We supply survey instruments to firms that look for buried pipes, cables and voids. Their crews work from vans and want a folding quadcopter with a 1 GHz ground radar, delivered complete.

1. Volume: 100 complete aircraft a year, built to order.
2. Payload: 2.7 kg in all. This covers the radar, its mounting, data logging and height sensing, and leaves 0.3 kg for kit that crews hang under the radar. Take-off mass with all of it: 10 kg at most.
3. Flight time: 30 minutes on one charge with the radar working, without the extra 0.3 kg.
4. Gusts: full thrust at least 1.8 times the take-off weight.
5. A fault in one battery must still leave power for a controlled landing.
6. Van shelf: with arms spread and blades off, at most 900 mm wide, 750 mm long and 550 mm high.
7. Arms fold, legs come off and batteries change by hand, without tools.
8. When the aircraft stands, the radar's underside is 30 to 50 mm above the ground: low for a good signal, yet clear of stubble.
9. It survives a landing at three times its weight, on both sides together.
10. Weather: IP45, and air from −20 to +40 °C.
11. A technician can change a motor without breaking a weather seal.
12. It senses obstacles ahead, behind, above and on both sides, measures its height above the ground, and logs every radar trace with its position.
13. The radar also takes the crews' survey wheel, which has a 4-pole SP13 plug.

**Design reasoning**

## What thirty minutes asks of the rotors

I budget 8.7 kg ready to fly, and 9.0 kg with the extra kit.

- **Hover:** 8.7 × 9.81 / 4 = 21.3 N per rotor. A 533 mm propeller sweeps 0.223 m², so the ideal power is 135 W. At 64% of ideal that is 211 W, or 0.63 N m at 3,200 rpm.
- **Electrical power:** 4 × 211 / 0.85, plus about 57 W for electronics, is 1,050 W.
- **Full thrust:** 1.3 N m gives 21.3 × 1.3 / 0.63 = 44 N per rotor.
- **Hard landing:** 9.0 × 9.81 × 3 / 2 = 132 N per leg.

## Where rotors and radar go

| Choice | Alternative | Why it loses |
|---|---|---|
| 533 mm propellers | 457 mm | The rotors' power grows by 17%, and flight time falls from 31 to about 27 minutes |
| 533 mm | 650 mm | With the same 70 mm between front and rear tips, the aircraft grows to about 790 mm long |
| Propellers under the arms | Above them | The blades would sweep the antennas, which stand on the motor mounts |
| Radar on rails between the skids | Radar on the belly | Its underside would be 105 mm up. Legs 60 mm shorter would bring the blades that much nearer the grit |

Four rotors have a price: the aircraft can't hover after a motor failure. Crews must keep everyone out from under it. The hazard stays open: the buyer has yet to be asked whether that rule is enough or a parachute must be added.

## An arm that folds without drooping

At full thrust a front arm loads its hinge with 44 × 0.316 = 13.9 N m. If the pivot took this alone, 0.1 mm of play over its 17.9 mm knuckle would move the rotor 1.8 mm. So the 4 mm pivot bolt only guides the fold. A threaded collar wedges a cone of 30° half angle over two rounded tongues, 34 mm across, one on the root and one on the arm. The root's half ring alone sees about 12 MPa in bending.

The carbon tube is 24 × 22 mm. Where it leaves its fitting it carries 44 × 268 / 399 mm³ = 30 MPa. The rear pivots lean 18°, so the rear arms fold up and over the front ones. Each collar leaves its thread after about seven turns. It has no latch; an O-ring brakes it. If it works loose the arm folds in flight, so it must get a catch that holds it tight. How is still to be worked out: each collar comes tight at its own angle, which shifts as the cone wears, so the catch must hold at any angle and yet open by hand. The model that follows has neither this catch nor the stronger cells that 30 minutes with a reserve take, and can't be released without them.

## Motors that come off from below

The 130 rpm/V outrunners give 0.073 N m/A, so 18 A makes 1.3 N m. Hover's 0.63 N m lies under the rated 0.75. Two 688 bearings carry each shaft. The magnet ring is bonded: between 20 and −20 °C an aluminium spigot shrinks 0.03 mm more than the steel ring round it, which would loosen a press fit.

Four cap screws hold the motor to its plate. They come out through windows in bell and stator, and the phase leads unplug outside the sealed mount.

## Two packs behind one lever

Two packs of 12 cells hold 2 × 12 × 3.85 × 5.9 = 545 Wh. By its contacts and fuse, either one alone can feed hover: 1,050 / 46.2 = 23 A, through 40 A contacts and a 50 A fuse. Whether its cells can, in the cold too, is to be tested. Full thrust would draw about 65 A and overload both, so the flight board must limit thrust on one pack, which the model doesn't show yet. A single lever keeps both packs in, with a ball detent at each end of its quarter turn. It saves weight, but with the lever alone one slip would drop both packs and the aircraft. So each pack also has a catch of its own, which turns on a screw in the chassis and stands 5 mm up behind the pack. A pack that slips meets it after about 1 mm, with its 6 mm contacts still in. A wave washer brakes the catch with about 0.03 N m; shaken at 100 g, its own 0.7 g pull with only 0.003.

## Legs, rails and snaps

The struts lean 25°. In a hard landing a strut carries 132 × sin 25° × 243 / 399 = 34 MPa at its socket, and each lower socket screw pulls about 265 N on its insert. A sprung sleeve locks each leg: push it up, turn it a quarter, and the leg is free.

The radar's plates sit over two 14 mm rails, whose clamps sit over the skids, so weight rests on the closed side of each notch. At three times 2.7 kg a rail sees about 16 MPa. The snaps resist only upward jolts, at an estimated 20 N per notch, and friction alone holds the box sideways, so the rails must get stops beside the plates, which aren't drawn yet. A harder upward jolt would open the snaps and drop the radar, so two hook-and-loop straps run over the hood and round both skids, and keep the plates down on the rails and the clamps on the skids. Each of their four ends sticks over 60 mm, which at 0.1 N/mm² holds 16 × 60 × 0.1 = 96 N. Together that is about 330 N upward, against 80 N from the plates' notches.

The computer rides on the right strut, about 29 mm from the rear blade's tip circle.

## A quiet box for 1 GHz

The wavelength is 300 mm, so each bow-tie is 148 mm long, close to half a wave, with 80 mm of absorber behind it. A 1 mm aluminium box screens them, and the floor is ABS, which the signal passes. With 30 K of warming the floor outgrows the antenna board by about 0.2 mm at each end; foam tape takes that up.

## Air through, rain out

A fan draws air from the nose over the radio's fins and blows it through the vision computer's. At its free flow of 11 m³/h, 15 W warms the air by 4 K; at half the flow, by 8 K. Foam strips squeezed by a third close the covers, silicone beads close the fixed seams, and vents and drains have mesh.

## Materials and processes at a hundred a year

| Pieces | Material | Process, and what it asks |
|---|---|---|
| Chassis, frame, covers, battery lever and catches, motor mounts, leg fittings, clamps, brackets, computer case | PA12 | Nylon powder printing; hollows need a way out for powder |
| Roots, arm fittings, collar liners, motor bases and bells | Aluminium 6061-T6 | Turned, milled or both; seats that run together are cut in one chucking or from one another |
| Motor plates, heat spreaders, hub plates | Aluminium 6061-T6 | Laser cut, then drilled in jigs; the motor plate's pilot bore is turned |
| Shafts, blade pivots | Stainless 303 | Turned |
| Blades | PA6-GF30 | Injection moulded, left and right |
| Battery cases | PC-ABS V0 | Injection moulded; flame-retardant, with draft inside and out |
| Feet | EPDM | Rubber moulded |
| Radar box | Aluminium 5052-H32 | Laser cut and folded; powder coated, but for the bare partitions |
| Radar floor; absorbers | ABS; foam | Laser cut |
| Corner plates | Acetal | Routed |
| Heat sinks | Aluminium 6063-T6 | Sawn from extrusion |
| Circuit boards | FR4 | Etched, populated and varnished |
| Lamp lenses | Resin | Resin printing |

Carbon tubes, stators, magnet rings, bearings, cells, cameras, radio, altimeter, straps, meshes and connectors are bought.

## Leads through a moving hinge

Power, control and antenna leads run through each root and tube. Folding draws about 30 mm of lead. Three loose turns in the tube store 38 mm: 3 × (√(32² + 31.4²) − 32). The computer's sockets have a different keying for each pin-out.

## Building and servicing it

1. Build motors and arms as units, and screw the roots into the chassis.
2. Fit the vision computer and its fan, then the upper frame with its electronics, the power board and the nose.
3. Lock in the legs and pin the arms.
4. Plug the arm leads through the open belly, then close the covers.
5. Fit the camera bracket with the altimeter, then the computer, the radar and its straps, the batteries and their catches, and the propellers.

## Against the brief

| Need | Verdict |
|---|---|
| 1. 100 a year | Met: the few moulds serve blades, battery cases and feet |
| 2. 2.7 kg payload, 10 kg | Take-off mass met: 9.0 kg by budget. Payload not shown: radar, mounting, logger and altimeter must be weighed, and may take 2.4 kg at most |
| 3. 30 minutes | Missed with a reserve, and still to be tested: 545 / 1,050 gives 31 minutes to empty packs. Keeping a fifth in reserve leaves 25. The packs must hold at least 1,050 × 0.5 / 0.8 = 656 Wh at their present weight, since more of the same cells would use up the room under 10 kg and the spare thrust. That takes cells of 656 / (24 × 0.097) = 282 Wh/kg instead of 234; whether they fit the cases and give the current, in the cold too, has to be tested |
| 4. Thrust 1.8 | Met by calculation: 176 / 88 N = 2.0 |
| 5. One battery lost | To be tested; hover's current is within contacts and fuse, but the thrust limit for one pack is still missing |
| 6. Shelf | Met: 797 of 900 mm wide, 673 of 750 long, about 460 of 550 high with the top lead |
| 7. By hand | Missed until the collars have their catch, since an arm whose collar works loose folds in flight. All opens by hand: the radar's straps are opened, the radar and its rails unsnapped and the computer's leads unplugged before the legs come off. Collars, battery catches, straps and radar snaps need a look before each flight |
| 8. Radar height | Met, for 30 to 50 mm: 33 mm under the corner plates, 34 under the floor's screw heads |
| 9. Hard landing | To be tested, above all the inserts |
| 10. Weather | Water jets, drainage, cold, and the heat of motors, electronics and cells in air of +40 °C are to be tested. The belly's six 1.5 mm drains alone would let in the 1 mm wire that IP4X must keep out, so each has a mesh with 0.8 mm openings. IP4X is still missed at the radar box's corners: they have gaps about 2 mm wide, which must be sealed or meshed |
| 11. Motor change | Met: no sealing bead is cut. It wants a dry place, since the plate's 20 mm bore lies open meanwhile |
| 12. Sensing and logging | To be tested. The radar blocks the belly's sensors, so the altimeter ahead of the nose gives the height |
| 13. Survey wheel | Met: 4-pole SP13 socket in the hood |

design.py (build123d, millimetres) builds the pieces and their assembly, and ends with product, the parts list, where each made piece names the folder of its shop programs. Its other words: bodies: what moves as one, the first standing still; joins: how the copies of a body hold; joints: a tree, each at 0 in the pose drawn; stops: copies that meet at the end of a range; followers: pushed along until they touch; springs: their two ends; cables: drawn only; order: each copy with the way it comes from, and how far; show: about six seconds of the product at work; yearly: how many are made in a year; spec: the ratings, loads, sizes and flows of such a product; drives: what moves each axis; tools: tool points with their payload; balances: it walks, flies, swims or balances. Part 1 of 6:

FILE: design.py
"""Folding survey quadcopter with a 1 GHz ground radar between its legs. X forward, Y left, Z up."""
import math
from functools import cache

from build123d import *


# Body: heights count from the plane of the arms; a plan is the left half of an outline, from tail to nose
ARM_Z = 274
WALL, CHASSIS_WALL, CORNER_R = 2, 2.5, 6
BELLY_Z, CHINE_Z, SIDE_Z, SHELF_Z, DECK_Z, RIM_Z, CROWN_Z = -27, -17, 15, 20, 114, 136, 145
TAIL_X, BAY_X, NOSE_X, BROW_X = -124, 42, 134, 141
CHASSIS_Y, DECK_Y, SPINE_Y, NOSE_Y, CHINE, DECK_R = 62, 55, 13, 27, 9, 4
CHASSIS_PLAN = [(TAIL_X, 30), (-105, CHASSIS_Y), (97, CHASSIS_Y), (NOSE_X, NOSE_Y)]
SHELF_PLAN = [(TAIL_X, 28), (-114, 45), (97, 45), (NOSE_X - 4, NOSE_Y - 2)]
TOWER_FOOT = [(BAY_X, 46), (73, CHASSIS_Y), *CHASSIS_PLAN[2:]]
DECK_PLAN = [(TAIL_X, 32), (-106, DECK_Y), (103, DECK_Y), (BROW_X, NOSE_Y)]
TOWER_HEAD = [(BAY_X, 44), (73, DECK_Y), *DECK_PLAN[2:]]
CROWN_PLAN = [(-100, 20), (-90, 30), (58, 30), (72, 20)]
NOSE_SEAM = [(103, RIM_Z + 1), (103, 104), (128, 87), (128, SHELF_Z - 1), (160, SHELF_Z - 1), (160, RIM_Z + 1)]
NOSE_SCREWS = [(103, 58, 113), (128, 41, 55)]  # on the left side; the nose's ears lie ahead of these
EAR, BELLY_T = 2, 2.5
FRAME_SCREWS = [(-104, 0), (-40, 0), (48, 37), (48, -37), (78, 43), (78, -43)]
COVER_SCREWS = [(x, s * y) for x, y in ((-104, 46), (-44, 50), (44, 50), (98, 50)) for s in (1, -1)]
BROW_SCREWS, COVER_SEAT_Z = [(121, s * 34) for s in (1, -1)], 138
BELLY_SCREWS = [(x, s * y) for x, y in ((-92, 47), (-59, 47), (-25, 47), (25, 47), (90, 45)) for s in (1, -1)]
RIB_PITCH, RIB_COUNT, DISC_X, DISC_D, SEAM_W = 7, 8, -58, 20, 0.8
INLET, OUTLET = [(118, 2.5), (131, 2.5), (131, 20), (118, 24.5)], [(-76, 31), (-30, 31), (-33, 43), (-70, 43)]  # the left windows of the top cover
BELLY_PANEL = [(-66, 18), (-58, 18), (-55, 11), (23, 11), (26, 18), (34, 18), (37, 11), (42, 11)]
BELLY_DRAINS, BELLY_DIMPLES = [(x, s * 45) for x in (-76, -51, 40) for s in (1, -1)], [(-95, s * 36) for s in (1, -1)]
DRAIN_MESH = (6, 6, 0.5)  # keeps a 1 mm wire out of each drain
MESH, MESH_Z, MESH_SPOTS = (52, 16, 0.3), RIM_Z + 1, [(124.5, 0, 90), (-52, 37, 0), (-52, -37, 0)]  # x, y and angle under the upper vents
CABLE_WELL, KERB_T, KERB_H = (47, 61, -22, 22), 1.4, 4  # from the tower into the chassis
SOCKET_BLEND, SOCKET_SEAM_X = 28, -84
FOOT_FLANGE, ROOT_BEAD = 3.3, (0.6, 2)  # the frame stands on its gasket with a flange, and a bead lies round each root in its socket
GIMBAL_HOLE, GIMBAL_HOLE_X, GIMBAL_LEADS = 7, 111, [(2.4, 0, -1.1), (1.6, 0, 1.4)]  # diameter and place of each lead in the belly's grommet
BEAM_Z, BEAM_T, BEAM_X, STRINGER_Y, FRAME_PEGS, PEG_D = CHINE_Z, 3.8, (-95, 66), 44, [(-104, 7), (78, -50)], 4  # a box beam joins each pair of arms, and two stringers join the beams
PEG_HOLE, PEG_SLOT = 4.4, 6  # the front peg stands in a slot that points at the rear one
GASKET_W, GASKET_T, GASKET_GROOVE, TOP_GASKET_INSET, BELLY_GASKET_INSET, NOSE_GAP = 2, 1.5, 1, 1.1, CHINE + 1.2, 0.3
BELLY_VENT, BELLY_MESH, TAIL_VENT_Z, TAIL_MESH = (62, 104), (47, 47, 0.3), 33, (18, 17, 0.3)

# Sensors
CAMERA_D, RANGER_D, RANGER_PITCH, PILOT_D, BEACON_D, GLUE = 12, 10, 12, 24, 14, 0.2
CAMERA_L, CAMERA_FLAT, CAMERA_BOSS = 12, 1, 8  # a flat on each barrel sets the image upright
RANGER_PLAY = 0.4  # both barrels go in at once, and the glue fills the gap
EYE_DEPTH, EYE_LEAD_D, EYE_LEAD_Y, EYE_LEAD_X = 16, 7, 46, 110  # the seat ends where the cheek is still a wall thick, and the lead leaves inboard
SIDE_CAMERA_X, SIDE_SENSOR_Z, REAR_CAMERA_Y = 61, 127, 21
EYE, PILOT_Z, FRONT_RANGER = (134, 48, 118), 114, (20.5, 115)
TOP_SENSOR_X, TOP_CAMERA_Y, TOP_SENSOR_Z, BEACON_X, BEACON_Z = -104, 25, 143, 8, 147
BELLY_CAMERA, BELLY_RANGER_X, BELLY_BEACON_X, BELLY_LAMP_Y = (-45, 24), -103, -79, 22
CHEEK = [(120.5, 41, 116, 53.5, 21, 19), (122, 43, 116.5, 52, 16.5, 14.5), (125.5, 46, 117.5, 35, 12.5, 11), (130.5, 47.5, 118, 14, 10, 9.2), (*EYE, 0, 8.5, 8.5)]  # centre, heading, half axes
PORT, ADAPTER_SCREW, THUMB_SCREW, ADAPTER_TOP, STRAP_TOP, PORT_PLUG_TOP = (9, -32), (29, 131), (29, 21), 155, 148.5, 166
LEVER_Z, LEVER_REACH, LEVER_W, LEVER_TURN, BUTTON_Z = 62, 21, 16, 90, 98
LUG_R, LUG_W, LUG_H, LUG_ANGLE = 8, 4, 3, 90  # the lever's stop
CATCHES, CATCH_REACH, CATCH_W, CATCH_TURN = [(s * 14, 13) for s in (-1, 1)], 12, 10, 90  # y and z of each pack's own catch, right and left, on the chassis's tail
DETENT_R, DETENT_ANGLE, PLUNGER, BALL_D, BALL_OUT = 8.5, 270, (6, 7), 5, 1.5  # 13 N on a 90 degree seat, with the wave washer, hold the lever with 0.2 N m at both ends

# Inside the body
BOARD_T, BOARD_R = 1.6, 1.5
POWER_BOARD, POWER_HOLES, POWER_AT = (116, 84), (106, 74), (-26, 0, 8)
FLIGHT_BOARD, FLIGHT_HOLES, FLIGHT_AT = (112, 64), (104, 56), (-12, 0, 120)
VISION_X, VISION_Z, VISION_SIZE, VISION_T, VISION_HOLES = 91, 28, 60, 7, (40, 52)
SINK_L, SINK_BASE, SINK_H, FIN_T, FIN_PITCH, SINK_TAP = 50, 3, 18, 1.5, 7, 10
FAN_SIZE, FAN_T, FAN_PITCH = 40, 10, 32
BAFFLE_X, BAFFLE_Z, BAFFLE_T, BAFFLE_RIM, FAN_PLAY = 63, 60, 1.5, 4, 1  # the fan draws from the nose inlets through the radio's fins, and blows through the computer's to belly and spine
BAFFLE_HOLE, LEVEL_HOLE_AT, UPRIGHT_HOLE_AT, BAFFLE_LEAD_D, BAFFLE_LEAD_R = 8, (88, 38), (22, 124), 1.6, 2  # three leads pass each of the baffle's three grommets
RADIO_X, RADIO_Z, RECEIVER_AT, INERTIAL, INERTIAL_X = 96, 84, (0, SPINE_Y - WALL, 75), (26, 34, 12), -87
COUPLING, COUPLING_X, COUPLING_Y, COUPLING_Z = (4, 14), {"front": 10, "rear": -34}, 3, -22  # the antennas' leads part here, within reach from the belly

# Batteries: the origin is the middle of the front face
PACK_L, PACK_W, PACK_H, PACK_WALL, PACK_LID, PACK_BEVEL = 166, 50, 90, 1.3, 3, 5.5
PACK_BACK, PACK_DRAFT = 2.5, math.tan(math.radians(0.52))
GATE_X, GATE_ROOM, GATE_RELIEF = 10 - PACK_L, 6, 0.6  # the vestige of the case's gate runs in a relief of the spine
PACK_Y, PACK_Z = SPINE_Y + 0.3 + PACK_W / 2, SHELF_Z + PACK_H / 2
GUIDE_Y, GUIDE_W, GUIDE_DEPTH = 14, 3, 1.8  # rails above and below the pack
CELL, CELLS = (145, 43, 6), 12  # the stack of 72 may swell by 8% at its edges and 12% in the middle
CELL_PAD, CELL_PAD_Y, END_PAD, PACK_VENT, THERMISTOR_AT = (140, 26, 8), -4, (30, 60, 1.5), (-8, 20), (-32, -19.3)
CELL_FRONT = PACK_BACK - PACK_L + 1 + CELL[0]  # the end pad, squeezed to 1, holds the stack against the tab holder
TAB_Y, TAB_W, TAB_ROOM, BARRIER_T, LID_LIP, LID_OPENING = 10, 12, 2, 1, 4, (PACK_W - 7, PACK_H - 10)
CONTACT_Y, CONTACT, CONTACT_DEPTH, CONTACT_FLANGE, BLADE_PITCH, GUIDE_PIN_Z = 13, (9, 44), 6, (15, 50, 1.2), 7, 19
BOOT_T, BOOT_LIP, GUIDE_PIN_L = 2, 0.5, 7.2  # the plug floats by 1 in its boot, whose lip seals on the pack
PACK_BOARD, PACK_HOLES, PACK_BOARD_X = (42, 76), (34, 68), -12.5

# Arms: X runs outward from the pivot, Y toward the pivot's side, Z along the pivot
ROTOR_X, FRONT_Y, REAR_Y = 300, 365, 300
FRONT_SPREAD, REAR_SPREAD, FRONT_REACH, REAR_REACH, REAR_LEAN, FOLD = 59, 126, 316, 273, 18, 110
TUBE_D, TUBE_WALL, TUBE_START, TUBE_SHORT, TUBE_SEAT = 24, 1, 14, 6, 24.1
KEY_T, KEY_FLATS, KEY_SPIGOT = 4, 19, 10  # the flats on the tube's end keep the motor upright
NOTCH_W, NOTCH_L, PIN_D, PIN_L = 2.1, 3.5, 2, 6  # notches in the tubes' ends take a pin of the fitting, the key's lugs and a rib of the tee
SOCKET_W, SOCKET_H, SOCKET_END = 36, 34, -10
SHANK_W, SHANK_H, SHANK_R, HARNESS_BORE = 29, 26, 3, 15
FRONT_SCREW_X, REAR_SCREW_X, ROOT_SCREW_Y, ROOT_SCREW_BACK, SHANK_TAIL = -27, -20, 10, 5, 26
ROOT_SEAT, ROOT_TAP = SOCKET_H / 2 - 1.2, 7.5
PIVOT_Y, KNUCKLE_R, KNUCKLE_H, FORK_GAP, PIVOT_D = 14.5, 5, 17.9, 21, 4
FRICTION_T = 1  # two washers, squeezed by a fifth, hold a folded arm with about 1 N m
FORK_FLOOR = -KNUCKLE_R * math.tan(math.radians(FOLD / 2))  # its corner stops the folded arm
TONGUE_R, TONGUE_END, CONE_START, CONE_ANGLE, SPIGOT_R = 17, 24, 21, 30, 13.75
CRADLE_R, CONE_SLOPE = SPIGOT_R + 0.03, math.tan(math.radians(CONE_ANGLE))
CONE_TIP_R = TONGUE_R - (TONGUE_END - CONE_START) * CONE_SLOPE
FITTING_FACE, FITTING_WEB, FITTING_END, THREAD_START, THREAD_END, RELIEF_R = 7, 10, 48, 28, 38, 13.6
LOCK_THREAD, LOCK_PITCH, LOCK_TRAVEL, LINER_D, LINER_END = 30, 2, 38, 37, 40
COLLAR_D, COLLAR_START, COLLAR_END, COLLAR_LIP_D = 41, 11, 52, 44
THREAD_PLAY, O_RING, COLLAR_RING, COLLAR_RING_X = 0.08, 2, 27, 43  # each half of the thread leaves this room on its diameter for the coats; an O-ring brakes the collar's last turns
HARNESS, HARNESS_CLAMP_X = {"plus": (2.6, -3.6, 2), "minus": (2.6, 3.6, 2), "control": (2.2, 0, -2.5), "coax": (1.2, 0, 5)}, -52  # diameter and place in the tube
BUSH_WALL, HARNESS_SEAL_X, HINGE_SLEEVE_D = 0.8, -14, 18  # a rubber insert seals the leads in each root, and a foam sleeve covers them in the hinge
COIL_X, COIL_R, COIL_PITCH, COIL_TURNS = 60, 5, 32, 3  # folding draws 30 mm out of this coil of the leads in the tube
PIVOT_BORE, PIVOT_BUSH_D, PIVOT_BUSH_FLANGE, PIVOT_L, PIVOT_THREAD = 4.1, 5.5, 0.75, 2 * TONGUE_R, 5.5

# Motor mounts: the origin is where the rotor's axis meets the arm's, X outward
MOTOR_Z, FLANGE_D, FLANGE_T, MOUNT_TOP, CLAMP_END, CLAMP_D, CLAMP_GAP = -29, 67, 4, 22, -40, 31, 0.6
MOUNT_ROWS = [(MOTOR_Z + FLANGE_T, -16, 32, 17), (0, -6, 32, 16.5), (MOUNT_TOP, -1, 31, 16)]  # z, x from, x to, half width
MOUNT_SEAM = [(-50, 0), (15, 0), (23, -21), (40, -21)]
CLAMP_SCREWS, CLAMP_SEAT = [(x, y) for x in (-10, -26) for y in (16.5, -16.5)], 7
ESC_BOARD, ESC_X, ESC_Z, FET_ROWS, FET_PITCH = (28, 42), 12, -1.5, (0.6, -11.6), 8
ESC_SCREWS, ESC_SPACER = [(s * 11.4, -5.5) for s in (1, -1)], 2  # two screws draw the board onto spacers on the spreader, so that its 1 mm transistors squeeze the pads by a third
PLATE_BORE, PLATE_EDGE, MOUNT_SCREWS = 20, 1, [(-23.5, 0), (18.5, 13), (18.5, -13)]
PHASE_X, PHASE_PLUG, PHASE_SOCKET_L, PHASE_PITCH, PHASE_PIN = 25.5, (5.4, 13.4, 4.2), 12, 3.5, (2, 8)  # the motor plugs into a socket in its plate
COOLING_R, COOLING_W, COOLING_STARTS, COOLING_SPAN = 26, 6, (62, 118, 212, 268), 30
PAD, TENON_W, SPREADER_X = (22, 5.5, 1.5), 12, ESC_X + BOARD_T + ESC_SPACER
LINK, LINKS = (10, 16), [(-5, -19.7), (5.4, -19.7), (5.4, -9.4)]  # three link capacitors, rated 9 A together, share 4.3 A of ripple in hover and shed 0.1 W
LAMP, LAMP_Z, ANTENNA_X, ANTENNA_TOP = (13, 28), 1, 15, 90
DOME_X, DOME_D, DOME_Z, DOME_TOP, DOME_SCREW_R = 18, 56, 28, 69, 25.5

# Motors, 6009 outrunners: the origin is the middle of the mounting face
MOTOR_PCD, BASE_D, BASE_T, STATOR_BORE, STATOR_D, STATOR_TOP, STACK, SLOTS, POLES = 32, 38, 4, 22, 60, -7, 9, 24, 28
SHAFT_D, BEARING_D, BEARING_W, UPPER_BEARING, BASE_END, PRELOAD = 8, 16, 5, -1, -18, 0.9  # bearing 688
SHAFT_TOP, SHAFT_END, SHOULDER_D, CLIP_GROOVE, CLIP_SLOT = 1.7, -28, 10.4, 7.6, 0.9  # circlip DIN 471 8 x 0.8
SHIM_D, SHIM_T, PILOT_H = 10, 0.5, 2
CLIP_Z = UPPER_BEARING + SHIM_T
CAN_D, CAN_BORE, CAN_TOP, CAN_END = 66.6, 64.4, -1.5, -21
BELL_D, BELL_TOP, BELL_RECESS, BELL_FLOOR, BELL_END, SEAT_D, SEAT_Z = 65.6, -17, 61, -19.2, -23, 25.8, -25
WINDOWS, WINDOW_D, WINDOW_R, WINDOW_START, BELL_BEVEL, STATOR_WINDOW_D = 8, 13, 19.5, 28, 1, 6.2  # with the propeller off, the motor's four screws come out through the windows of stator and bell

# Propellers, 533 x 254
HUB_T, HUB_CAP_T, HUB_SCREW_Y, BLADE_PIVOT, BLADE_ROOT_R, BLADE_ROOT_T = 4, 1.5, 10, 16, 9, 4.4
HUB_BORE, BUSH_D, BUSH_BORE, THRUST_T, WAVE_GAP = 8.1, 5, 3.2, 1, 0.6
BUSH_L = THRUST_T + BLADE_ROOT_T + WAVE_GAP
BLADE_FOLD = math.degrees(math.atan2(HUB_SCREW_Y, -BLADE_PIVOT) - math.asin((BLADE_ROOT_R + 2.75) / math.hypot(HUB_SCREW_Y, BLADE_PIVOT)))
BLADE_ROWS = [  # x, leading edge y and z, trailing edge y and z, thickness, land at the edges
    (18, 9, 0, -9, 0, 4.4, 4.4), (30, 11, 1.5, -12, -3, 4.2, 2.4), (46, 16, 3.5, -22, -13, 4, 1.4), (66, 19, 4.5, -29, -20, 3.8, 1),
    (92, 19, 4.5, -28, -14, 3.6, 1), (125, 17, 4.5, -23, -7, 3.2, 1), (160, 14, 4.5, -19, -3, 2.8, 1), (195, 11, 4.5, -15, -0.5, 2.4, 1),
    (222, 7, 4, -13, 0.5, 2, 1), (238, 0, 2.5, -15, 0, 1.8, 1), (250, -11, 0, -18, -1, 1.4, 1)]

# Legs: the origin is the middle of the skid, Z up the strut
SKID_Y, SKID_D, SKID_L, FOOT_D, FOOT_L, FOOT_END, LEG_LEAN = 190, 20, 318, 28, 22, 4, 25
STRUT_START, STRUT_END, NECK_START, BARREL_START, BARREL_D = 11, 273, 243, 261, 35
NECK_D, LEG_RING_D, LEG_RING_T, SLEEVE_D, SLEEVE_START, SLEEVE_END, WING_R = 30, 29, 3, 37, 228, 259.5, 25.5
FOOT_BORE = 19.5  # stretched over the skid
BAYONET_D, BAYONET_Z, BAYONET_ANGLE, SLEEVE_TURN, LEG_KEY = 33.6, (251, 256), 50, 90, (10, 6)
LEG_PIN_L, LEG_SPRING, LEG_SPRING_H, LEG_SPRING_FREE = 28, (24.6, 29.4, 0.3), 4, 7.6  # a wave spring draws the sleeve onto its lugs with 40 N, give or take 8 at the ends of the tolerances
LEG_LIP_Z, BAYONET_NOTCH, SLEEVE_LIFT = NECK_START - LEG_RING_T - LEG_SPRING_H, 1, BARREL_START - SLEEVE_END  # the lugs lie in notches, and climb their 45 degree flanks at about 1.5 N m
LEG_PLATE, LEG_PLATE_T, LEG_SCREWS = (64, 35), 4, [(x, z) for x in (23, -23) for z in (11, -13)]

# Camera bracket and altimeter
GIMBAL_X, GIMBAL_D, GIMBAL_TOP, GIMBAL_END, GIMBAL_RING_Z, GIMBAL_SCREW_R = 138, 30, -42, -72, -58, 9
DAMPERS, DAMPER_LEAN, DAMPER_BALL, DAMPER_NECK, DAMPER_SEAT, RING_T = [(194, 60, -64), (81, 53, -64)], 25, 16, 7, 7.5, 3
BRACKET_FRONT, BRACKET_REAR, BRACKET_T = (16, -4), (54, 44), 3
ALTIMETER, ALTIMETER_AT, ALTIMETER_TILT, ALTIMETER_HOLES = (108, 60, 14), (198, 0, -51), 10, (88, 44)

# Onboard computer: the origin is the middle of its back
COMPUTER, COMPUTER_UP, COMPUTER_OFF, COMPUTER_LID = (78, 108, 30), 190, 27.5, 2.5
COMPUTER_SCREWS = [(x, y) for x in (34, -34) for y in (41, -41)]
COMPUTER_BOARD, COMPUTER_HOLES, COMPUTER_BOARD_Z = (58, 84), (50, 76), 5
COMPUTER_LEDGE, LID_RIB = 4.4, (1.8, 5)  # the ledge carries the gasket, and ribs keep the lid flat on it
STATUS_LAMP = (-25, -25)
SADDLE_Y, SADDLE_L, SADDLE_SCREW_X, JACK_Z, JACK_D = 15, 24, 17, 15, 9
TOP_JACKS, SIDE_JACKS, POWER_JACK_X, NETWORK_X, NETWORK = (-24, -8, 9, 30), (30, -32), 24, -22, (16, 14)
SHORT_PLUG, LONG_PLUG = 24, 38
JACK_KEYS = {"Jack": 30, "Sensor jack": 60, "Supply jack": 90, "Radar jack": 135}  # each pin-out has its own angle between two keys, so that no plug enters a wrong jack
JACK_KINDS = ["Jack", "Jack", "Jack", "Sensor jack", "Supply jack", "Radar jack", "Sensor jack"]
PLUGS = {2: ("Long plug", LONG_PLUG), 3: ("Sensor plug", LONG_PLUG), 4: ("Supply plug", SHORT_PLUG), 5: ("Radar plug", LONG_PLUG), 6: ("Plug", SHORT_PLUG)}  # by jack; the first two are capped

# Radar: the origin is the middle of the shield's lower rim
RADAR_X, RADAR_Z, BOX_L, BOX_W, BOX_H, BOX_FLANGE = 9, 40, 252, 174, 100, 9
SHEET, BEND_R, TAB, SOLE_T = 1, 1, 18, 4
EDGE_BREAK = 0.2  # on the sheet's cut edges
HOOD_L, HOOD_RIDGE, HOOD_SHOULDER, HOOD_H, HOOD_FLANGE, HOOD_SCREW = 214, 66, 15, 34, 11, (113, 65)
SOLE_SCREW_OUT, SOLE_SIDE_X, SOLE_END_Y = 5, (-58, 0, 58), (-70, 0, 70)
TOP_RIVET_X, TOP_RIVET_Y, CORNER_RIVET_Z, RIVET_HOLE = 121, (-72, -24, 24, 72), 88, 2.5
PARTITION_X, PARTITION_FLANGE, PARTITION_Z, PARTITION_RIVETS = 28, 14, (4, 97), (16, 46, 76)
PLATE_T, PLATE_SCREW_X, PLATE_SCREW_Z, PLATE_SPARE_Z, PLATE_SINK_D, PLATE_SPARE_D, PLATE_SINK = 8, 118, (20, 40), (9, 51), 8, 10, 3
RAIL_X, RAIL_Z, RAIL_D, RAIL_L, RAIL_GRIP, RAIL_MOUTH = 148, 1, 14, 396, 13.7, 13.3
JAW_SLIT, JAW_SLIT_W = [(RAIL_X + 5, RAIL_Z), (RAIL_X + 5, RAIL_Z + 15)], 2  # frees the outer jaw, which grips the rail with 19 N
CLAMP_X, CLAMP_W, SKID_GRIP, SKID_MOUTH, ARCH_D, ARCH_Z = 131, 17, 19.7, 18.3, 17, 5
RADAR_STRAP, RADAR_STRAP_X = (16, 1.5), 57  # on the flat of the hood
GROMMET_X, GROMMET_Y, SURVEY_SOCKET, SURVEY_HOLE = -86, (0, 18), (-25, 16), 12.2
HOOD_STUD_X, HOOD_STUD_Y = (76, 98), 78
HOOD_GASKET, HOOD_SQUEEZE, FEED_D = (4, 3), 0.9, 1.8
ANTENNA_BOARD, FEED_X, ABSORBER, ABSORBER_LAYERS, FEED_HOLE = (232, 162), 74, (84, 156, 20), 4, 22
BOW_TIE = (148, 64)
TAPE, TAPE_X = (19, 150, 1.1), (-100, 0, 100)  # foam tape lets the sole grow 0.2 more than the antenna board at each end
ANTENNA_Z = TAPE[2] + BOARD_T
RADAR_BOARD, RADAR_HOLES, RADAR_BOARD_X = (76, 110), (68, 102), 22
PULSER_BOARD, PULSER_HOLES, PULSER_X, STANDOFF = (36, 64), (28, 56), -42, 8

# Where the leads meet each board, in that board's coordinates
MOTOR_PORTS = {"plus": (-6.6, 7), "minus": (6.6, 7), "link plus": (-2.2, 7), "link minus": (2.2, 7), "control": (0, 0.5), "A": (-6.5, -5.5), "B": (0, -5.5), "C": (6.5, -5.5)}
PACK_PORTS = {"cells plus": (-15, 25), "cells minus": (-15, -25), "plus": (13, 25), "minus": (13, -25), "taps": (-15.5, 0), "data": (-3, 14.5)}
POWER_PORTS = {"right pack": (48.5, 11), "left pack": (48.5, -11), "front right": (40, 37), "front left": (40, -37), "rear right": (-40, 37), "rear left": (-40, -37),
               "front right control": (27, 37), "front left control": (27, -37), "rear right control": (-27, 37), "rear left control": (-27, -37),
               "flight": (33, 0), "vision": (24, -3), "gimbal": (24, 9), "port": (22, 24), "beacon": (-53, 0), "right lamp": (-53, 16), "left lamp": (-53, -16)}
FLIGHT_PORTS = {"power": (49, 0), "vision": (36, 14), "nose ranger": (36, 26), "packs": (36, -10), "beacon": (36, -26), "port": (16, -26), "right ranger": (0, -26), "left ranger": (-2, 26),
                "radio": (14, 26), "receiver": (-20, 26), "inertial": (-51, 0), "rear ranger": (-38, 26), "top ranger": (-38, -26), "button": (-22, -26), "lower ranger": (36, 2)}
COMPUTER_PORTS = {"service": (-15, 36), "spare": (-3, 36), "aircraft": (-15, 27), "altimeter": (12, 36), "supply": (23, 24), "radar": (23, -22), "logger": (14, -36), "network": (-12, -36)}
RADAR_PORTS = {"supply": (-32, 22), "network": (-22, 0), "pulser": (-32, -22), "survey": (-18, -47), "antenna": (31, 0)}
PULSER_PORTS = {"trigger": (11, -16), "antenna": (-11, 0)}

# Pilot holes for thread-forming screws of 2.2 and 2.9, and holes for heat-set inserts
PILOT_SMALL, PILOT, CLEAR_SMALL, CLEAR, INSERT_D, INSERT_L = 1.7, 2.3, 2.5, 3.4, 4, 6

ADD, CUT, KEEP = Mode.ADD, Mode.SUBTRACT, Mode.INTERSECT
SIDES, UP, DOWN = (1, -1), (0, 0, 1), (0, 0, -1)
RISING = (Align.CENTER, Align.CENTER, Align.MIN)


# ---------------------------------------------------------------- sketches and features

def outline(points, r=0, plane=Plane.XY):
    """A face through points (u, v) or (u, v, corner radius); r rounds the other corners."""
    edges, ends = [], []
    for k, point in enumerate(points):
        before, here, after = (Vector(p[0], p[1]) for p in (points[k - 1], point, points[(k + 1) % len(points)]))
        radius, a, b = point[2] if len(point) > 2 else r, (before - here).normalized(), (after - here).normalized()
        half = math.radians(a.get_angle(b)) / 2
        leg = radius / math.tan(half)
        ends.append((here + a * leg, here + (a + b).normalized() * (radius / math.sin(half) - radius) if radius else None, here + b * leg))
    for (start, middle, end), following in zip(ends, ends[1:] + ends[:1]):
        if middle is not None:
            edges.append(Edge.make_three_point_arc(start, middle, end))
        if (following[0] - end).length > 1e-6:
            edges.append(Edge.make_line(end, following[0]))
    return plane.location * Face(Wire(edges))


def rectangle(x0, x1, y0, y1):
    return [(x0, y0), (x1, y0), (x1, y1), (x0, y1)]


def centred(w, h):
    """The corners of a centred rectangle, which serve as a pattern of four holes too."""
    return rectangle(-w / 2, w / 2, -h / 2, h / 2)


def plan(half, z, inset=0):
    """The level section at z from its left half, drawn in by inset."""
    points = [Vector(x, -y) for x, y in half] + [Vector(x, y) for x, y in half[::-1]]
    moved = []
    for before, here, after in zip(points[-1:] + points, points, points[1:] + points[:1]):
        a, b = (Vector(0, 0, 1).cross(edge).normalized() for edge in (here - before, after - here))
        moved.append(tuple(here + (a + b) * (inset / (1 + a.dot(b))))[:2])
    return outline(moved, max(CORNER_R - inset, 3), Plane.XY.offset(z))


def facing(origin, way, x_dir=None):
    """A place at origin whose Z points that way."""
    return Plane(origin, x_dir, way).location if x_dir else Plane(origin, z_dir=way).location


def prism(points, plane, start, end, r=0, mode=ADD):
    """An outline in plane, extruded from start to end along its normal."""
    add(Solid.extrude(outline(points, r, plane.offset(start)), plane.z_dir * (end - start)), mode=mode)


def block(x0, x1, y0, y1, z0, z1, r=0, mode=ADD):
    prism(rectangle(x0, x1, y0, y1), Plane.XY, z0, z1, r, mode)


def rods(d, spans, mode=ADD):
    """Round bosses or holes, each from one point to another."""
    add([Solid.make_cylinder(d / 2, (Vector(b) - Vector(a)).length, Plane(a, z_dir=Vector(b) - Vector(a))) for a, b in spans], mode=mode)


def posts(d, spots, z0, z1, mode=ADD):
    """Upright bosses or holes."""
    rods(d, [((x, y, z0), (x, y, z1)) for x, y in spots], mode)


def struts(w, h, path):
    """Bars from point to point, which overlap at each bend."""
    for a, b in zip(path, path[1:]):
        way = Vector(b) - Vector(a)
        prism(centred(w, h), Plane(a, way.cross(Vector(UP)), way), -1, way.length + 1)


def spun(profile, axis=Axis.Z, mode=ADD):
    """A revolved feature from its profile of (radius, station) or (radius, station, corner radius)."""
    face = outline(profile, plane=Plane.XZ) if axis == Axis.Z else outline([(s, r, *rest) for r, s, *rest in profile])
    add(Solid.revolve(face, 360, axis), mode=mode)


def polar(r, count, start=0):
    return [(r * math.cos(a), r * math.sin(a)) for a in (math.radians(start + 360 * k / count) for k in range(count))]


def both_ways(half):
    return half + [(-u, *rest) for u, *rest in half[::-1]]


def shifted(spots, x, y=0):
    return [(u + x, v + y) for u, v in spots]


def oval(x0, x1, half, z, r):
    return outline(rectangle(x0, x1, -half, half), r, Plane.XY.offset(z))


def band(half, inset, width, z0, z1, mode=ADD):
    """A rim, groove or gasket that follows a plan."""
    add(Solid.extrude(Face(plan(half, z0, inset).outer_wire(), [plan(half, z0, inset + width).outer_wire()]), (0, 0, z1 - z0)), mode=mode)


def sector(r0, r1, z0, z1, start, angle):
    return Rot(0, 0, start) * Solid.revolve(outline(rectangle(r0, r1, z0, z1), plane=Plane.XZ), angle, Axis.Z)


# ---------------------------------------------------------------- frames of the links

BODY, RADAR = Pos(0, 0, ARM_Z), Pos(RADAR_X, 0, RADAR_Z)
CORNERS = {  # rotor's x and y, heading, reach, roll of the hinge, root fitting, turning sense, rotor and blade angles in this pose
    "front right": (ROTOR_X, -FRONT_Y, -FRONT_SPREAD, FRONT_REACH, 180, "Front root", 1, 97, (-2, 2)),
    "front left": (ROTOR_X, FRONT_Y, FRONT_SPREAD, FRONT_REACH, 0, "Front root", -1, 117, (5, -5)),
    "rear left": (-ROTOR_X, REAR_Y, REAR_SPREAD, REAR_REACH, 180 - REAR_LEAN, "Rear left root", 1, 97, (0, 0)),
    "rear right": (-ROTOR_X, -REAR_Y, -REAR_SPREAD, REAR_REACH, REAR_LEAN, "Rear right root", -1, 115, (-8, 8))}
MOUNTS = {name: Pos(x, y, 0) * Rot(0, 0, heading) for name, (x, y, heading, *_) in CORNERS.items()}
SOCKETS = {name: MOUNTS[name] * Pos(-corner[3], 0, 0) for name, corner in CORNERS.items()}
SOCKET_REACH = {name: 96 if "front" in name else 66 for name in CORNERS}  # inward from the pivot
LEG = Pos(0, -SKID_Y, FOOT_D / 2) * Rot(-LEG_LEAN, 0, 0)
LEG_SEAT = BODY * Pos(0, -CHASSIS_Y, 0)
COMPUTER_SEAT = LEG * Pos(0, -COMPUTER_OFF, COMPUTER_UP) * Rot(90, 0, 0)
ALTIMETER_SEAT = Pos(ALTIMETER_AT) * Rot(0, -ALTIMETER_TILT, 0)
DAMPER_SEATS = [Pos(x, s * y, z) * Rot(0, 0, math.degrees(math.atan2(s * y, x - GIMBAL_X))) * Rot(0, DAMPER_LEAN, 0) for x, y, z in DAMPERS for s in SIDES]
HOOD_SLOPE = math.degrees(math.atan2(HOOD_H - HOOD_SHOULDER, HOOD_L / 2 - HOOD_RIDGE))
GROMMET_SEATS, STUD_SEATS = ([Pos(x, y, HOOD_H - (abs(x) - HOOD_RIDGE) * math.tan(math.radians(HOOD_SLOPE))) * Rot(0, math.copysign(HOOD_SLOPE, x), 0) for x, y in seats]
                             for seats in ([(GROMMET_X, y) for y in GROMMET_Y], [at for x in HOOD_STUD_X for at in centred(2 * x, 2 * HOOD_STUD_Y)]))
BAFFLE_SEATS = {"left": Pos(*LEVEL_HOLE_AT, BAFFLE_Z + BAFFLE_T), "right": Pos(LEVEL_HOLE_AT[0], -LEVEL_HOLE_AT[1], BAFFLE_Z + BAFFLE_T),
                "upright": facing((BAFFLE_X + BAFFLE_T, *UPRIGHT_HOLE_AT), (1, 0, 0), UP)}
BAFFLE_LEADS = polar(BAFFLE_LEAD_R, 3)
SIDE_CAMERAS = [facing((x, s * DECK_Y, SIDE_SENSOR_Z), (0, s, 0)) for s in SIDES for x in (SIDE_CAMERA_X, -SIDE_CAMERA_X)] + [facing((TAIL_X, s * REAR_CAMERA_Y, SIDE_SENSOR_Z), (-1, 0, 0)) for s in SIDES]
SIDE_RANGERS = [facing((0, s * (DECK_Y - WALL), SIDE_SENSOR_Z), (0, s, 0), (1, 0, 0)) for s in SIDES] + [facing((TAIL_X + WALL, 0, SIDE_SENSOR_Z), (-1, 0, 0), (0, 1, 0))]
NOSE_CAMERAS = [facing((EYE[0], s * EYE[1], EYE[2]), (1, 0, 0)) for s in SIDES]
NOSE_RANGER = facing((BROW_X - 3, *FRONT_RANGER), (1, 0, 0), UP)
MESH_SEATS = [Pos(x, y, MESH_Z) * Rot(180, 0, angle) for x, y, angle in MESH_SPOTS]
PILOT_SEAT = facing((BROW_X + 2, 0, PILOT_Z), (1, 0, 0))
TOP_CAMERAS = [Pos(TOP_SENSOR_X, s * TOP_CAMERA_Y, TOP_SENSOR_Z) for s in SIDES]
TOP_RANGER = facing((TOP_SENSOR_X, 0, TOP_SENSOR_Z - 3.5), UP, (0, 1, 0))
BELLY_FACE = BELLY_Z - BELLY_T
BELLY_CAMERAS = [facing((BELLY_CAMERA[0], s * BELLY_CAMERA[1], BELLY_FACE + 3), DOWN) for s in SIDES]
BELLY_RANGER = facing((BELLY_RANGER_X, 0, BELLY_Z), DOWN, (0, 1, 0))
BELLY_LAMPS = [facing((BELLY_BEACON_X, s * BELLY_LAMP_Y, BELLY_FACE), DOWN) for s in SIDES]
JACKS = [facing((x, COMPUTER[1] / 2, JACK_Z), (0, 1, 0)) for x in TOP_JACKS] + [facing((COMPUTER[0] / 2, y, JACK_Z), (1, 0, 0)) for y in SIDE_JACKS] + [facing((POWER_JACK_X, -COMPUTER[1] / 2, JACK_Z), (0, -1, 0))]
TAG_SEAT, INLINE_SEAT = facing((-27, -79, 355), (3, 1, 5), (5, 0, -3)), facing((-102, -98, 160), (2, 0.5, 9))  # on the serial lead, and on the radar's supply lead
NETWORK_SEAT = facing((NETWORK_X, -COMPUTER[1] / 2, JACK_Z), (0, -1, 0), (1, 0, 0))


def root_screws(station):
    return [(station, 0), (station - ROOT_SCREW_BACK, ROOT_SCREW_Y), (station - ROOT_SCREW_BACK, -ROOT_SCREW_Y)]


def screw_station(corner):
    return FRONT_SCREW_X if "front" in corner else REAR_SCREW_X


def barrel(d, length, bezel, play=0):
    """A lens barrel with its flat, below z = -bezel."""
    r = d / 2 + play
    with BuildPart(mode=Mode.PRIVATE) as keyed:
        posts(2 * r, [(0, 0)], -length, -bezel)
        block(r - CAMERA_FLAT, r, -r, r, -length, -bezel, mode=CUT)
    return keyed.part


def camera_seats(places, d=CAMERA_D, depth=24, bezel=1):
    """Keyed bores for the cameras, with a shoulder for the bezel."""
    bore = barrel(d, depth, bezel, GLUE / 2)
    with Locations(*places):
        posts(d + 2.4, [(0, 0)], -bezel, 3, CUT)
        add(bore, mode=CUT)


def ranger_windows(places):
    with Locations(*places):
        posts(RANGER_D + RANGER_PLAY, [(s * RANGER_PITCH / 2, 0) for s in SIDES], -1, 8, CUT)


# ---------------------------------------------------------------- body

def footprint(inset, z0, z1):
    """Tower and spine where they stand on the chassis, drawn in by inset."""
    with BuildPart(mode=Mode.PRIVATE) as foot:
        extrude(plan(TOWER_FOOT, z0, inset), z1 - z0, dir=UP)
        block(TAIL_X + inset, BAY_X + 10, inset - SPINE_Y, SPINE_Y - inset, z0, z1, r=2)
    return foot.part


def foot_band(inset, width, z0, z1):
    """A flange, groove or gasket along that seam."""
    return footprint(inset, z0, z1) - footprint(inset + width, z0, z1)


def root_bead():
    """The rebate in a socket's mouth, or the bead in it."""
    width, depth = ROOT_BEAD
    outer, inner = (outline(centred(SHANK_W + 2 * out, SHANK_H + 2 * out), SHANK_R + out, Plane.YZ.offset(SOCKET_END)).outer_wire() for out in (width, 0))
    return Solid.extrude(Face(outer, [inner]), (-depth, 0, 0))


def socket_blend(corner):
    """The plan of the fillet between a socket and the chassis's flank; it runs out within both."""
    s, ahead = 1 if "left" in corner else -1, 1 if "front" in corner else -1
    mouth, inner = ((SOCKETS[corner] * Pos(x, s * ahead * (SOCKET_W / 2 - 1.2), 0)).position for x in (SOCKET_END - 3, SOCKET_END - 40))
    flank = s * (CHASSIS_Y - 0.3)
    meet = (mouth + (inner - mouth) * ((flank - mouth.Y) / (inner.Y - mouth.Y))).X
    end = meet - ahead * SOCKET_BLEND
    return [(mouth.X, mouth.Y), (meet, flank, SOCKET_BLEND), (end, flank), (end, flank - 1.5 * s), (meet + 3 * ahead, flank - 1.5 * s)]


def make_chassis():
    roof = SHELF_Z - CHASSIS_WALL
    leg_holes = [(x, s, z) for x, z in LEG_SCREWS for s in SIDES]
    board_posts, vision_posts = shifted(centred(*POWER_HOLES), POWER_AT[0]), shifted(centred(*VISION_HOLES), VISION_X)
    bracket_feet = [(BRACKET_REAR[0], s * BRACKET_REAR[1]) for s in SIDES]
    with BuildPart() as chassis:
        loft([plan(CHASSIS_PLAN, BELLY_Z, CHINE), plan(CHASSIS_PLAN, CHINE_Z), plan(CHASSIS_PLAN, SIDE_Z), plan(SHELF_PLAN, SHELF_Z)], ruled=True)
        extrude(plan(TOWER_FOOT, SHELF_Z), SHELF_Z - SIDE_Z + 1, dir=DOWN)  # plinth of the tower
        with BuildPart(mode=Mode.PRIVATE) as socket:
            prism(centred(SOCKET_W, SOCKET_H - 0.2), Plane.YZ, -58, SOCKET_END, r=5)
            fillet(socket.faces().sort_by(Axis.X)[-1].edges(), 2)
        with Locations(*SOCKETS.values()):
            add(socket.part)
        for corner in CORNERS:
            prism(socket_blend(corner), Plane.XY, 0.2 - SIDE_Z, SIDE_Z - 0.2)
        with Locations(*[(SOCKET_SEAM_X, s * CHASSIS_Y, 0) for s in SIDES]):  # seam ahead of the rear sockets
            block(0, SEAM_W, -0.5, 0.5, CHINE_Z, SIDE_Z, mode=CUT)
        with BuildPart(mode=CUT):  # the room inside, less its pads, ribs and bosses
            loft([plan(CHASSIS_PLAN, BELLY_Z - 1, CHINE + 4.5), plan(CHASSIS_PLAN, BELLY_Z + 2.5, CHINE + 4.5), plan(CHASSIS_PLAN, CHINE_Z + 1, CHASSIS_WALL),
                  plan(CHASSIS_PLAN, SIDE_Z - 2, CHASSIS_WALL), plan(SHELF_PLAN, roof, CHASSIS_WALL)], ruled=True)
            with BuildPart(mode=CUT):  # the beams' floors and the stringers
                block(TAIL_X, NOSE_X, -CHASSIS_Y, CHASSIS_Y, BEAM_Z, BEAM_Z + BEAM_T)
                block(*BEAM_X, -STRINGER_Y, STRINGER_Y, BEAM_Z, BEAM_Z + BEAM_T, r=5, mode=CUT)
            with Locations((BEAM_X[0] - CHASSIS_WALL, 0), (BEAM_X[1], 0)):  # their webs
                block(0, CHASSIS_WALL, -CHASSIS_Y, CHASSIS_Y, BEAM_Z + 1, SHELF_Z, mode=CUT)
            for corner, place in SOCKETS.items():  # the sockets run on through the beams
                with Locations(place):
                    prism(rectangle(-SOCKET_W / 2, SOCKET_W / 2, BEAM_Z + 1, SHELF_Z), Plane.YZ, -SOCKET_REACH[corner], SOCKET_END, mode=CUT)
            with Locations(Rot(0, 0, 0), Rot(0, 0, 180)):
                block(-30, 30, CHASSIS_Y - 8, 70, CHINE_Z - 1, SHELF_Z, mode=CUT)
            with Locations(*[Pos(x, y, 0) * Rot(0, 0, 90 if y > 0 else -90) for x, y in BELLY_SCREWS + bracket_feet]):
                block(-3.5, 20, -3.5, 3.5, BELLY_Z - 2, CHINE_Z + 2, r=3, mode=CUT)
            with Locations((-58, 0), (-12, 0)):
                block(-1, 1, -70, 70, roof - 5, SHELF_Z, mode=CUT)
            block(NOSE_X - 10, NOSE_X, -22, 22, -10, 2, mode=CUT)
            posts(7, board_posts, POWER_AT[2], SHELF_Z, CUT)
            rods(8, [((TAIL_X, y, z), (TAIL_X + 9, y, z)) for y, z in CATCHES], CUT)
        for corner, place in SOCKETS.items():
            tail = screw_station(corner) - SHANK_TAIL
            with Locations(place):
                prism(centred(SHANK_W + 0.3, SHANK_H + 0.3), Plane.YZ, tail - 0.3, 0, r=SHANK_R, mode=CUT)
                add(root_bead(), mode=CUT)
                prism(centred(22, 20), Plane.YZ, tail - 4, tail, r=6, mode=CUT)  # way for the harness
                prism(centred(SHANK_W, SHANK_H), Plane.YZ, -SOCKET_REACH[corner] - 30, tail - 3, r=8, mode=CUT)
                posts(CLEAR, root_screws(screw_station(corner)), CHINE_Z - 1, SHELF_Z, CUT)
                for s in SIDES:
                    posts(6.4, root_screws(screw_station(corner)), s * ROOT_SEAT, s * SHELF_Z, CUT)
        with Locations(*[(0, s * (PACK_Y - GUIDE_Y), 0) for s in SIDES]):
            block(-112, BAY_X - 2, -GUIDE_W / 2, GUIDE_W / 2, SHELF_Z - 1, SHELF_Z + GUIDE_DEPTH - 0.3, r=1)  # battery rails
        posts(7, vision_posts, SHELF_Z - 1, VISION_Z)
        with Locations(*[(x, y, SHELF_Z) for x, y in FRAME_PEGS]):  # locate the upper frame
            spun([(0, -1), (PEG_D / 2, -1), (PEG_D / 2, 3.4), (PEG_D / 2 - 0.6, 4), (0, 4)])
        band(CHASSIS_PLAN, BELLY_GASKET_INSET - 0.1, GASKET_W + 0.2, BELLY_Z, BELLY_Z + GASKET_GROOVE, CUT)
        add(foot_band(TOP_GASKET_INSET - 0.1, GASKET_W + 0.2, SHELF_Z - GASKET_GROOVE, SHELF_Z), mode=CUT)
        block(*[edge + KERB_T * out for edge, out in zip(CABLE_WELL, (-1, 1, -1, 1))], SHELF_Z - 1, SHELF_Z + KERB_H, r=4 + KERB_T)
        block(*CABLE_WELL, roof - 6, SHELF_Z + KERB_H, r=4, mode=CUT)
        posts(CLEAR, FRAME_SCREWS, roof - 6, SHELF_Z + 1, CUT)
        posts(7, FRAME_SCREWS, BEAM_Z - 1, roof - 1, CUT)  # and the driver's way through the beams
        posts(PILOT, vision_posts, SHELF_Z - 1, VISION_Z, CUT)
        posts(PILOT, board_posts, POWER_AT[2], roof - 1, CUT)
        posts(PILOT_SMALL, BELLY_SCREWS, BELLY_Z, CHINE_Z, CUT)
        posts(PILOT, bracket_feet, BELLY_Z, CHINE_Z, CUT)
        rods(PILOT, [((NOSE_X, s * BRACKET_FRONT[0], BRACKET_FRONT[1]), (NOSE_X - 11, s * BRACKET_FRONT[0], BRACKET_FRONT[1])) for s in SIDES], CUT)
        rods(INSERT_D, [((x, s * CHASSIS_Y, z), (x, s * (CHASSIS_Y - INSERT_L - 1), z)) for x, s, z in leg_holes], CUT)
        rods(INSERT_D, [((TAIL_X, y, z), (TAIL_X + INSERT_L + 1, y, z)) for y, z in CATCHES], CUT)
    return chassis.part


@cache
def hull(inset=0):
    """Tower, spine and deck as one smooth body; with an inset, the room inside them."""
    past = 1 if inset else 0
    with BuildPart() as body:
        extrude(plan(DECK_PLAN, DECK_Z + inset, inset), RIM_Z - DECK_Z - inset + past, dir=UP)
        fillet(body.faces().sort_by(Axis.Z)[0].edges(), DECK_R - inset)
        extrude(plan(TOWER_HEAD, DECK_Z, inset), DECK_R + 1, dir=UP)
        loft([plan(TOWER_FOOT, SHELF_Z - past, inset), plan(TOWER_HEAD, DECK_Z, inset)], ruled=True)
        block(TAIL_X + inset, BAY_X + 10, -SPINE_Y + inset, SPINE_Y - inset, SHELF_Z - past, DECK_Z + inset + 1, r=3 - past)
    return body.part

@cache
def hull_room():
    """The room inside, less the rim and the flange for the gaskets, and the baffle that parts the fan's intake from its exhaust."""
    with BuildPart() as room:
        add(hull(WALL))
        band(DECK_PLAN, 1, 3.4, RIM_Z - 2.6, RIM_Z + 1, CUT)
        add(foot_band(0, FOOT_FLANGE, SHELF_Z - 2, SHELF_Z + WALL), mode=CUT)
        with BuildPart(mode=CUT):
            block(BAFFLE_X, BROW_X, -CHASSIS_Y, CHASSIS_Y, BAFFLE_Z, BAFFLE_Z + BAFFLE_T)
            block(BAFFLE_X, BAFFLE_X + BAFFLE_T, -CHASSIS_Y, CHASSIS_Y, BAFFLE_Z, RIM_Z)
            baffle_top(BAFFLE_RIM, DECK_Y, RIM_Z - 2.6, RIM_Z + 1)
            with Locations((VISION_X, 0)):
                prism(centred(FAN_SIZE + 2 * FAN_PLAY, FAN_SIZE + 2 * FAN_PLAY), Plane.XY, BAFFLE_Z, BAFFLE_Z + BAFFLE_T, r=2 + FAN_PLAY, mode=CUT)
            with Locations(*BAFFLE_SEATS.values()):
                posts(BAFFLE_HOLE, [(0, 0)], -BAFFLE_T, 0, CUT)
    return room.part


def baffle_top(width, half, z0, z1, mode=ADD):
    """A rim, groove, gasket or rib across the body, where the baffle meets the top cover."""
    block(BAFFLE_X - width / 2, BAFFLE_X + width / 2, -half, half, z0, z1, mode=mode)


def top_groove():
    band(DECK_PLAN, TOP_GASKET_INSET - 0.1, GASKET_W + 0.2, RIM_Z - GASKET_GROOVE, RIM_Z, CUT)
    baffle_top(GASKET_W + 0.2, DECK_Y - WALL, RIM_Z - GASKET_GROOVE, RIM_Z, CUT)


def make_upper_frame():
    board_posts, radio_posts = shifted(centred(*FLIGHT_HOLES), FLIGHT_AT[0]), shifted(centred(*VISION_HOLES), RADIO_X)
    contacts, boot = [(0, s * (PACK_Y - CONTACT_Y), PACK_Z) for s in SIDES], [size + 2 * BOOT_T for size in CONTACT]
    (upper_x, upper_y, upper_z), (lower_x, lower_y, lower_z) = NOSE_SCREWS
    rear_peg, front_peg = FRAME_PEGS[0], Vector(FRAME_PEGS[1])
    with BuildPart() as frame:
        add(hull())
        with Locations(*[(0, s * upper_y, upper_z) for s in SIDES]):
            spun([(0, upper_x - 20), (4, upper_x - 18, 2), (4, upper_x), (0, upper_x)], Axis.X)
        block(upper_x - 16, upper_x, -upper_y, upper_y, upper_z - 3.6, upper_z + 3.6)
        with Locations(*[(0, s * lower_y, lower_z) for s in SIDES]):
            spun([(0, lower_x - 22), (9, lower_x - 20), (8.5, lower_x - 7, 8), (4.5, lower_x), (0, lower_x)], Axis.X)  # blisters for the nose's screws
        with BuildPart(mode=CUT):
            add(hull_room())
            posts(7, radio_posts, BAFFLE_Z + 1, RADIO_Z - SINK_BASE, CUT)
            with Locations(*contacts):
                prism(centred(boot[0] + 2 * WALL, boot[1] + 2 * WALL), Plane.YZ, BAY_X, BAY_X + CONTACT_DEPTH + WALL, r=3, mode=CUT)
            with Locations(*SIDE_CAMERAS):
                posts(CAMERA_D + 4, [(0, 0)], -CAMERA_BOSS, 0, CUT)
            with Locations((INERTIAL_X, 0)):  # bridge over the spine
                prism(centred(INERTIAL[0] + 3, INERTIAL[1] + 3), Plane.XY, DECK_Z, DECK_Z + WALL + 3, r=3, mode=CUT)
            with Locations(*[(x, y) for x, y in FRAME_SCREWS[:2]]):
                block(-4, 4, -SPINE_Y, SPINE_Y, SHELF_Z - 2, SHELF_Z + 12, mode=CUT)
            with Locations(*[Pos(x, y, 0) * Rot(0, 0, 90 if y > 0 else -90) for x, y in FRAME_SCREWS[2:]]):
                block(-4, 24, -5, 5, SHELF_Z - 2, SHELF_Z + 12, r=3, mode=CUT)
            posts(8, COVER_SCREWS, DECK_Z + 1, RIM_Z + 2, CUT)
            posts(7, board_posts, DECK_Z, FLIGHT_AT[2], CUT)
            block(TAIL_X, TAIL_X + 9, -SPINE_Y, SPINE_Y, LEVER_Z - 13, LEVER_Z + 13, mode=CUT)
            block(ADAPTER_SCREW[0] - 4, ADAPTER_SCREW[0] + 4, -DECK_Y, -DECK_Y + 9, DECK_Z, RIM_Z - 1, mode=CUT)
        with Locations((-NOSE_GAP, 0, 0)):
            prism(NOSE_SEAM, Plane.XZ, -70, 70, mode=CUT)
        rods(7, [((x - 1, s * y, z), (x, s * y, z)) for x, y, z in NOSE_SCREWS for s in SIDES])
        with Locations(*[(0, s * (PACK_Y - GUIDE_Y), 0) for s in SIDES]):
            block(-112, BAY_X + 1, -GUIDE_W / 2, GUIDE_W / 2, SHELF_Z + PACK_H - GUIDE_DEPTH + 0.3, DECK_Z + 1, r=1)
        with Locations(*[(0, s * SPINE_Y, z) for s in SIDES for z in (SHELF_Z + 8, DECK_Z - 14)]):
            prism(rectangle(-78, -29, -2, 2), Plane.XZ, -0.8, 0.8, r=1.9, mode=CUT)  # grooves along the spine
        with Locations(*[(0, s * SPINE_Y, 0) for s in SIDES]):  # seam round the lever's seat, and louvres under it
            block(TAIL_X + 8, TAIL_X + 8 + SEAM_W, -0.5, 0.5, LEVER_Z - 21, LEVER_Z + 21, mode=CUT)
            for z in (SHELF_Z + 4, DECK_Z - 10):  # and the seams of the spine's side panels
                block(TAIL_X + 8, BAY_X - 1, -0.5, 0.5, z, z + SEAM_W, mode=CUT)
            for z in (LEVER_Z - 21, LEVER_Z + 21 - SEAM_W):
                block(TAIL_X + 3, TAIL_X + 8, -0.5, 0.5, z, z + SEAM_W, mode=CUT)
            for k in range(4):
                block(TAIL_X + 3, TAIL_X + 6, -0.7, 0.7, SHELF_Z + 6 + 3 * k, SHELF_Z + 7.4 + 3 * k, mode=CUT)
        with Locations(*[(0, s * SPINE_Y, PACK_Z) for s in SIDES]):  # reliefs for the packs' gates, open to the tail
            block(TAIL_X, BAY_X + GATE_X + GATE_ROOM / 2, -GATE_RELIEF, GATE_RELIEF, -GATE_ROOM / 2, GATE_ROOM / 2, mode=CUT)
        with Locations(*contacts):  # the pocket's floor takes the push on the plug
            prism(centred(*boot), Plane.YZ, BAY_X - 1, BAY_X + CONTACT_DEPTH, r=BOOT_T, mode=CUT)
            prism(centred(CONTACT[0] - 2, CONTACT[1] - 9), Plane.YZ, BAY_X, BAY_X + CONTACT_DEPTH + WALL, r=2, mode=CUT)
        with Locations((INERTIAL_X, 0)):  # its pocket gives the inertial unit the aircraft's axes
            prism(centred(INERTIAL[0] + GLUE, INERTIAL[1] + GLUE), Plane.XY, DECK_Z + WALL, DECK_Z + WALL + 3, r=2, mode=CUT)
        top_groove()
        camera_seats(SIDE_CAMERAS, depth=CAMERA_L + 0.3)
        ranger_windows(SIDE_RANGERS)
        with Locations(*SIDE_RANGERS):  # an oval dish round each pair of windows
            prism(centred(RANGER_PITCH + RANGER_D + 4, RANGER_D + 4), Plane.XY, WALL - 0.5, WALL + 1, r=RANGER_D / 2 + 1.9, mode=CUT)
        with Locations(facing((TAIL_X, 0, LEVER_Z), (-1, 0, 0), (0, 1, 0))):
            posts(INSERT_D, [(0, 0)], -INSERT_L - 1.5, 0, CUT)
            add(lever_sector(LUG_ANGLE + LEVER_TURN, 0.4), mode=CUT)
            posts(PLUNGER[0] + GLUE, polar(DETENT_R, 1, DETENT_ANGLE), -PLUNGER[1], 0, CUT)
        rods(12.2, [((TAIL_X, 0, BUTTON_Z), (TAIL_X + 4, 0, BUTTON_Z))], CUT)
        with Locations(*[(0, 0, TAIL_VENT_Z + 5 * k) for k in (-1, 0, 1)]):
            prism(centred(15, 3), Plane.YZ, TAIL_X, TAIL_X + 4, r=1.4, mode=CUT)  # air outlets
        rods(PILOT_SMALL, [((x, s * y, z), (x - 9, s * y, z)) for x, y, z in NOSE_SCREWS for s in SIDES], CUT)
        rods(PILOT, [((ADAPTER_SCREW[0], -DECK_Y, ADAPTER_SCREW[1]), (ADAPTER_SCREW[0], -DECK_Y + 10, ADAPTER_SCREW[1]))], CUT)
        posts(PILOT, FRAME_SCREWS, SHELF_Z, SHELF_Z + 10, CUT)
        posts(PEG_HOLE, [rear_peg], SHELF_Z, SHELF_Z + 5, CUT)
        with BuildSketch(Plane(front_peg + Vector(0, 0, SHELF_Z), front_peg - Vector(rear_peg), UP)):
            SlotOverall(PEG_SLOT, PEG_HOLE)
        extrude(amount=5, mode=CUT)
        posts(PILOT, radio_posts, RADIO_Z - 12, RADIO_Z, CUT)
        posts(PILOT_SMALL, COVER_SCREWS, RIM_Z - 9, RIM_Z, CUT)
        posts(PILOT_SMALL, board_posts, DECK_Z + 0.6, FLIGHT_AT[2], CUT)
    return frame.part


def lever_sector(angle, play=0):
    """The lever's lug, or the track in which it runs and whose ends stop it."""
    half = LUG_W / 2 + play
    return sector(LUG_R - half, LUG_R + half, -LUG_H, 0, 0, angle)


def make_nose_shell():
    with BuildPart() as nose:
        add(hull())
        for s in SIDES:  # the cheeks of the stereo cameras
            loft([Pos(x, s * y, z) * Rot(0, 0, s * heading) * Plane.YZ.location * Face(Wire([Edge.make_ellipse(a, b)])) for x, y, z, heading, a, b in CHEEK])
        with Locations(PILOT_SEAT):
            spun([(0, -5), (18, -5), (14.5, 0, 1), (0, 0)])
        with Locations(NOSE_RANGER):
            prism(centred(27, 15), Plane.XY, 0, 5, r=7)
        add(hull_room(), mode=CUT)
        posts(8, BROW_SCREWS, RIM_Z - 9, RIM_Z)
        posts(PILOT_SMALL, BROW_SCREWS, RIM_Z - 9, RIM_Z, CUT)
        top_groove()
        prism(NOSE_SEAM, Plane.XZ, -70, 70, mode=KEEP)
        with Locations(NOSE_RANGER):
            prism(centred(26, 14), Plane.XY, 0, 2, r=6)
            prism(centred(26, 14), Plane.XY, -4, 0, r=6, mode=CUT)
        for s in SIDES:
            for (x, y, z), inward in zip(NOSE_SCREWS, (7, 9)):
                prism(rectangle(*sorted((s * (y - inward), s * (y + 4))), z - 4, z + 4), Plane.YZ, x, x + EAR, r=3)
        screws = [(x, s * y, z) for x, y, z in NOSE_SCREWS for s in SIDES]
        rods(CLEAR_SMALL, [((x, y, z), (x + EAR, y, z)) for x, y, z in screws], CUT)
        rods(4.8, [((x + EAR, y, z), (x + 36, y, z)) for x, y, z in screws], CUT)
        camera_seats(NOSE_CAMERAS, depth=EYE_DEPTH)
        rods(EYE_LEAD_D, [((EYE_LEAD_X, s * EYE_LEAD_Y, EYE[2]), (EYE[0] - CAMERA_L, s * EYE_LEAD_Y, EYE[2])) for s in SIDES], CUT)
        ranger_windows([NOSE_RANGER])
        camera_seats([PILOT_SEAT], PILOT_D, 10, 1.5)
    return nose.part


@cache
def crown():
    with BuildPart() as body:
        loft([plan(DECK_PLAN, RIM_Z), plan(DECK_PLAN, RIM_Z + 2, 1), plan(DECK_PLAN, RIM_Z + 4.5, 6), plan(CROWN_PLAN, CROWN_Z)], ruled=True)
    return body.part


def crown_relief(faces, depth):
    """Shallow recesses that follow the crown."""
    with BuildPart(mode=Mode.PRIVATE) as cutter:
        extrude([Pos(0, 0, RIM_Z + 2.5) * face for face in faces], 12, dir=UP)
        add(Pos(0, 0, -depth) * crown(), mode=CUT)
    add(cutter.part, mode=CUT)
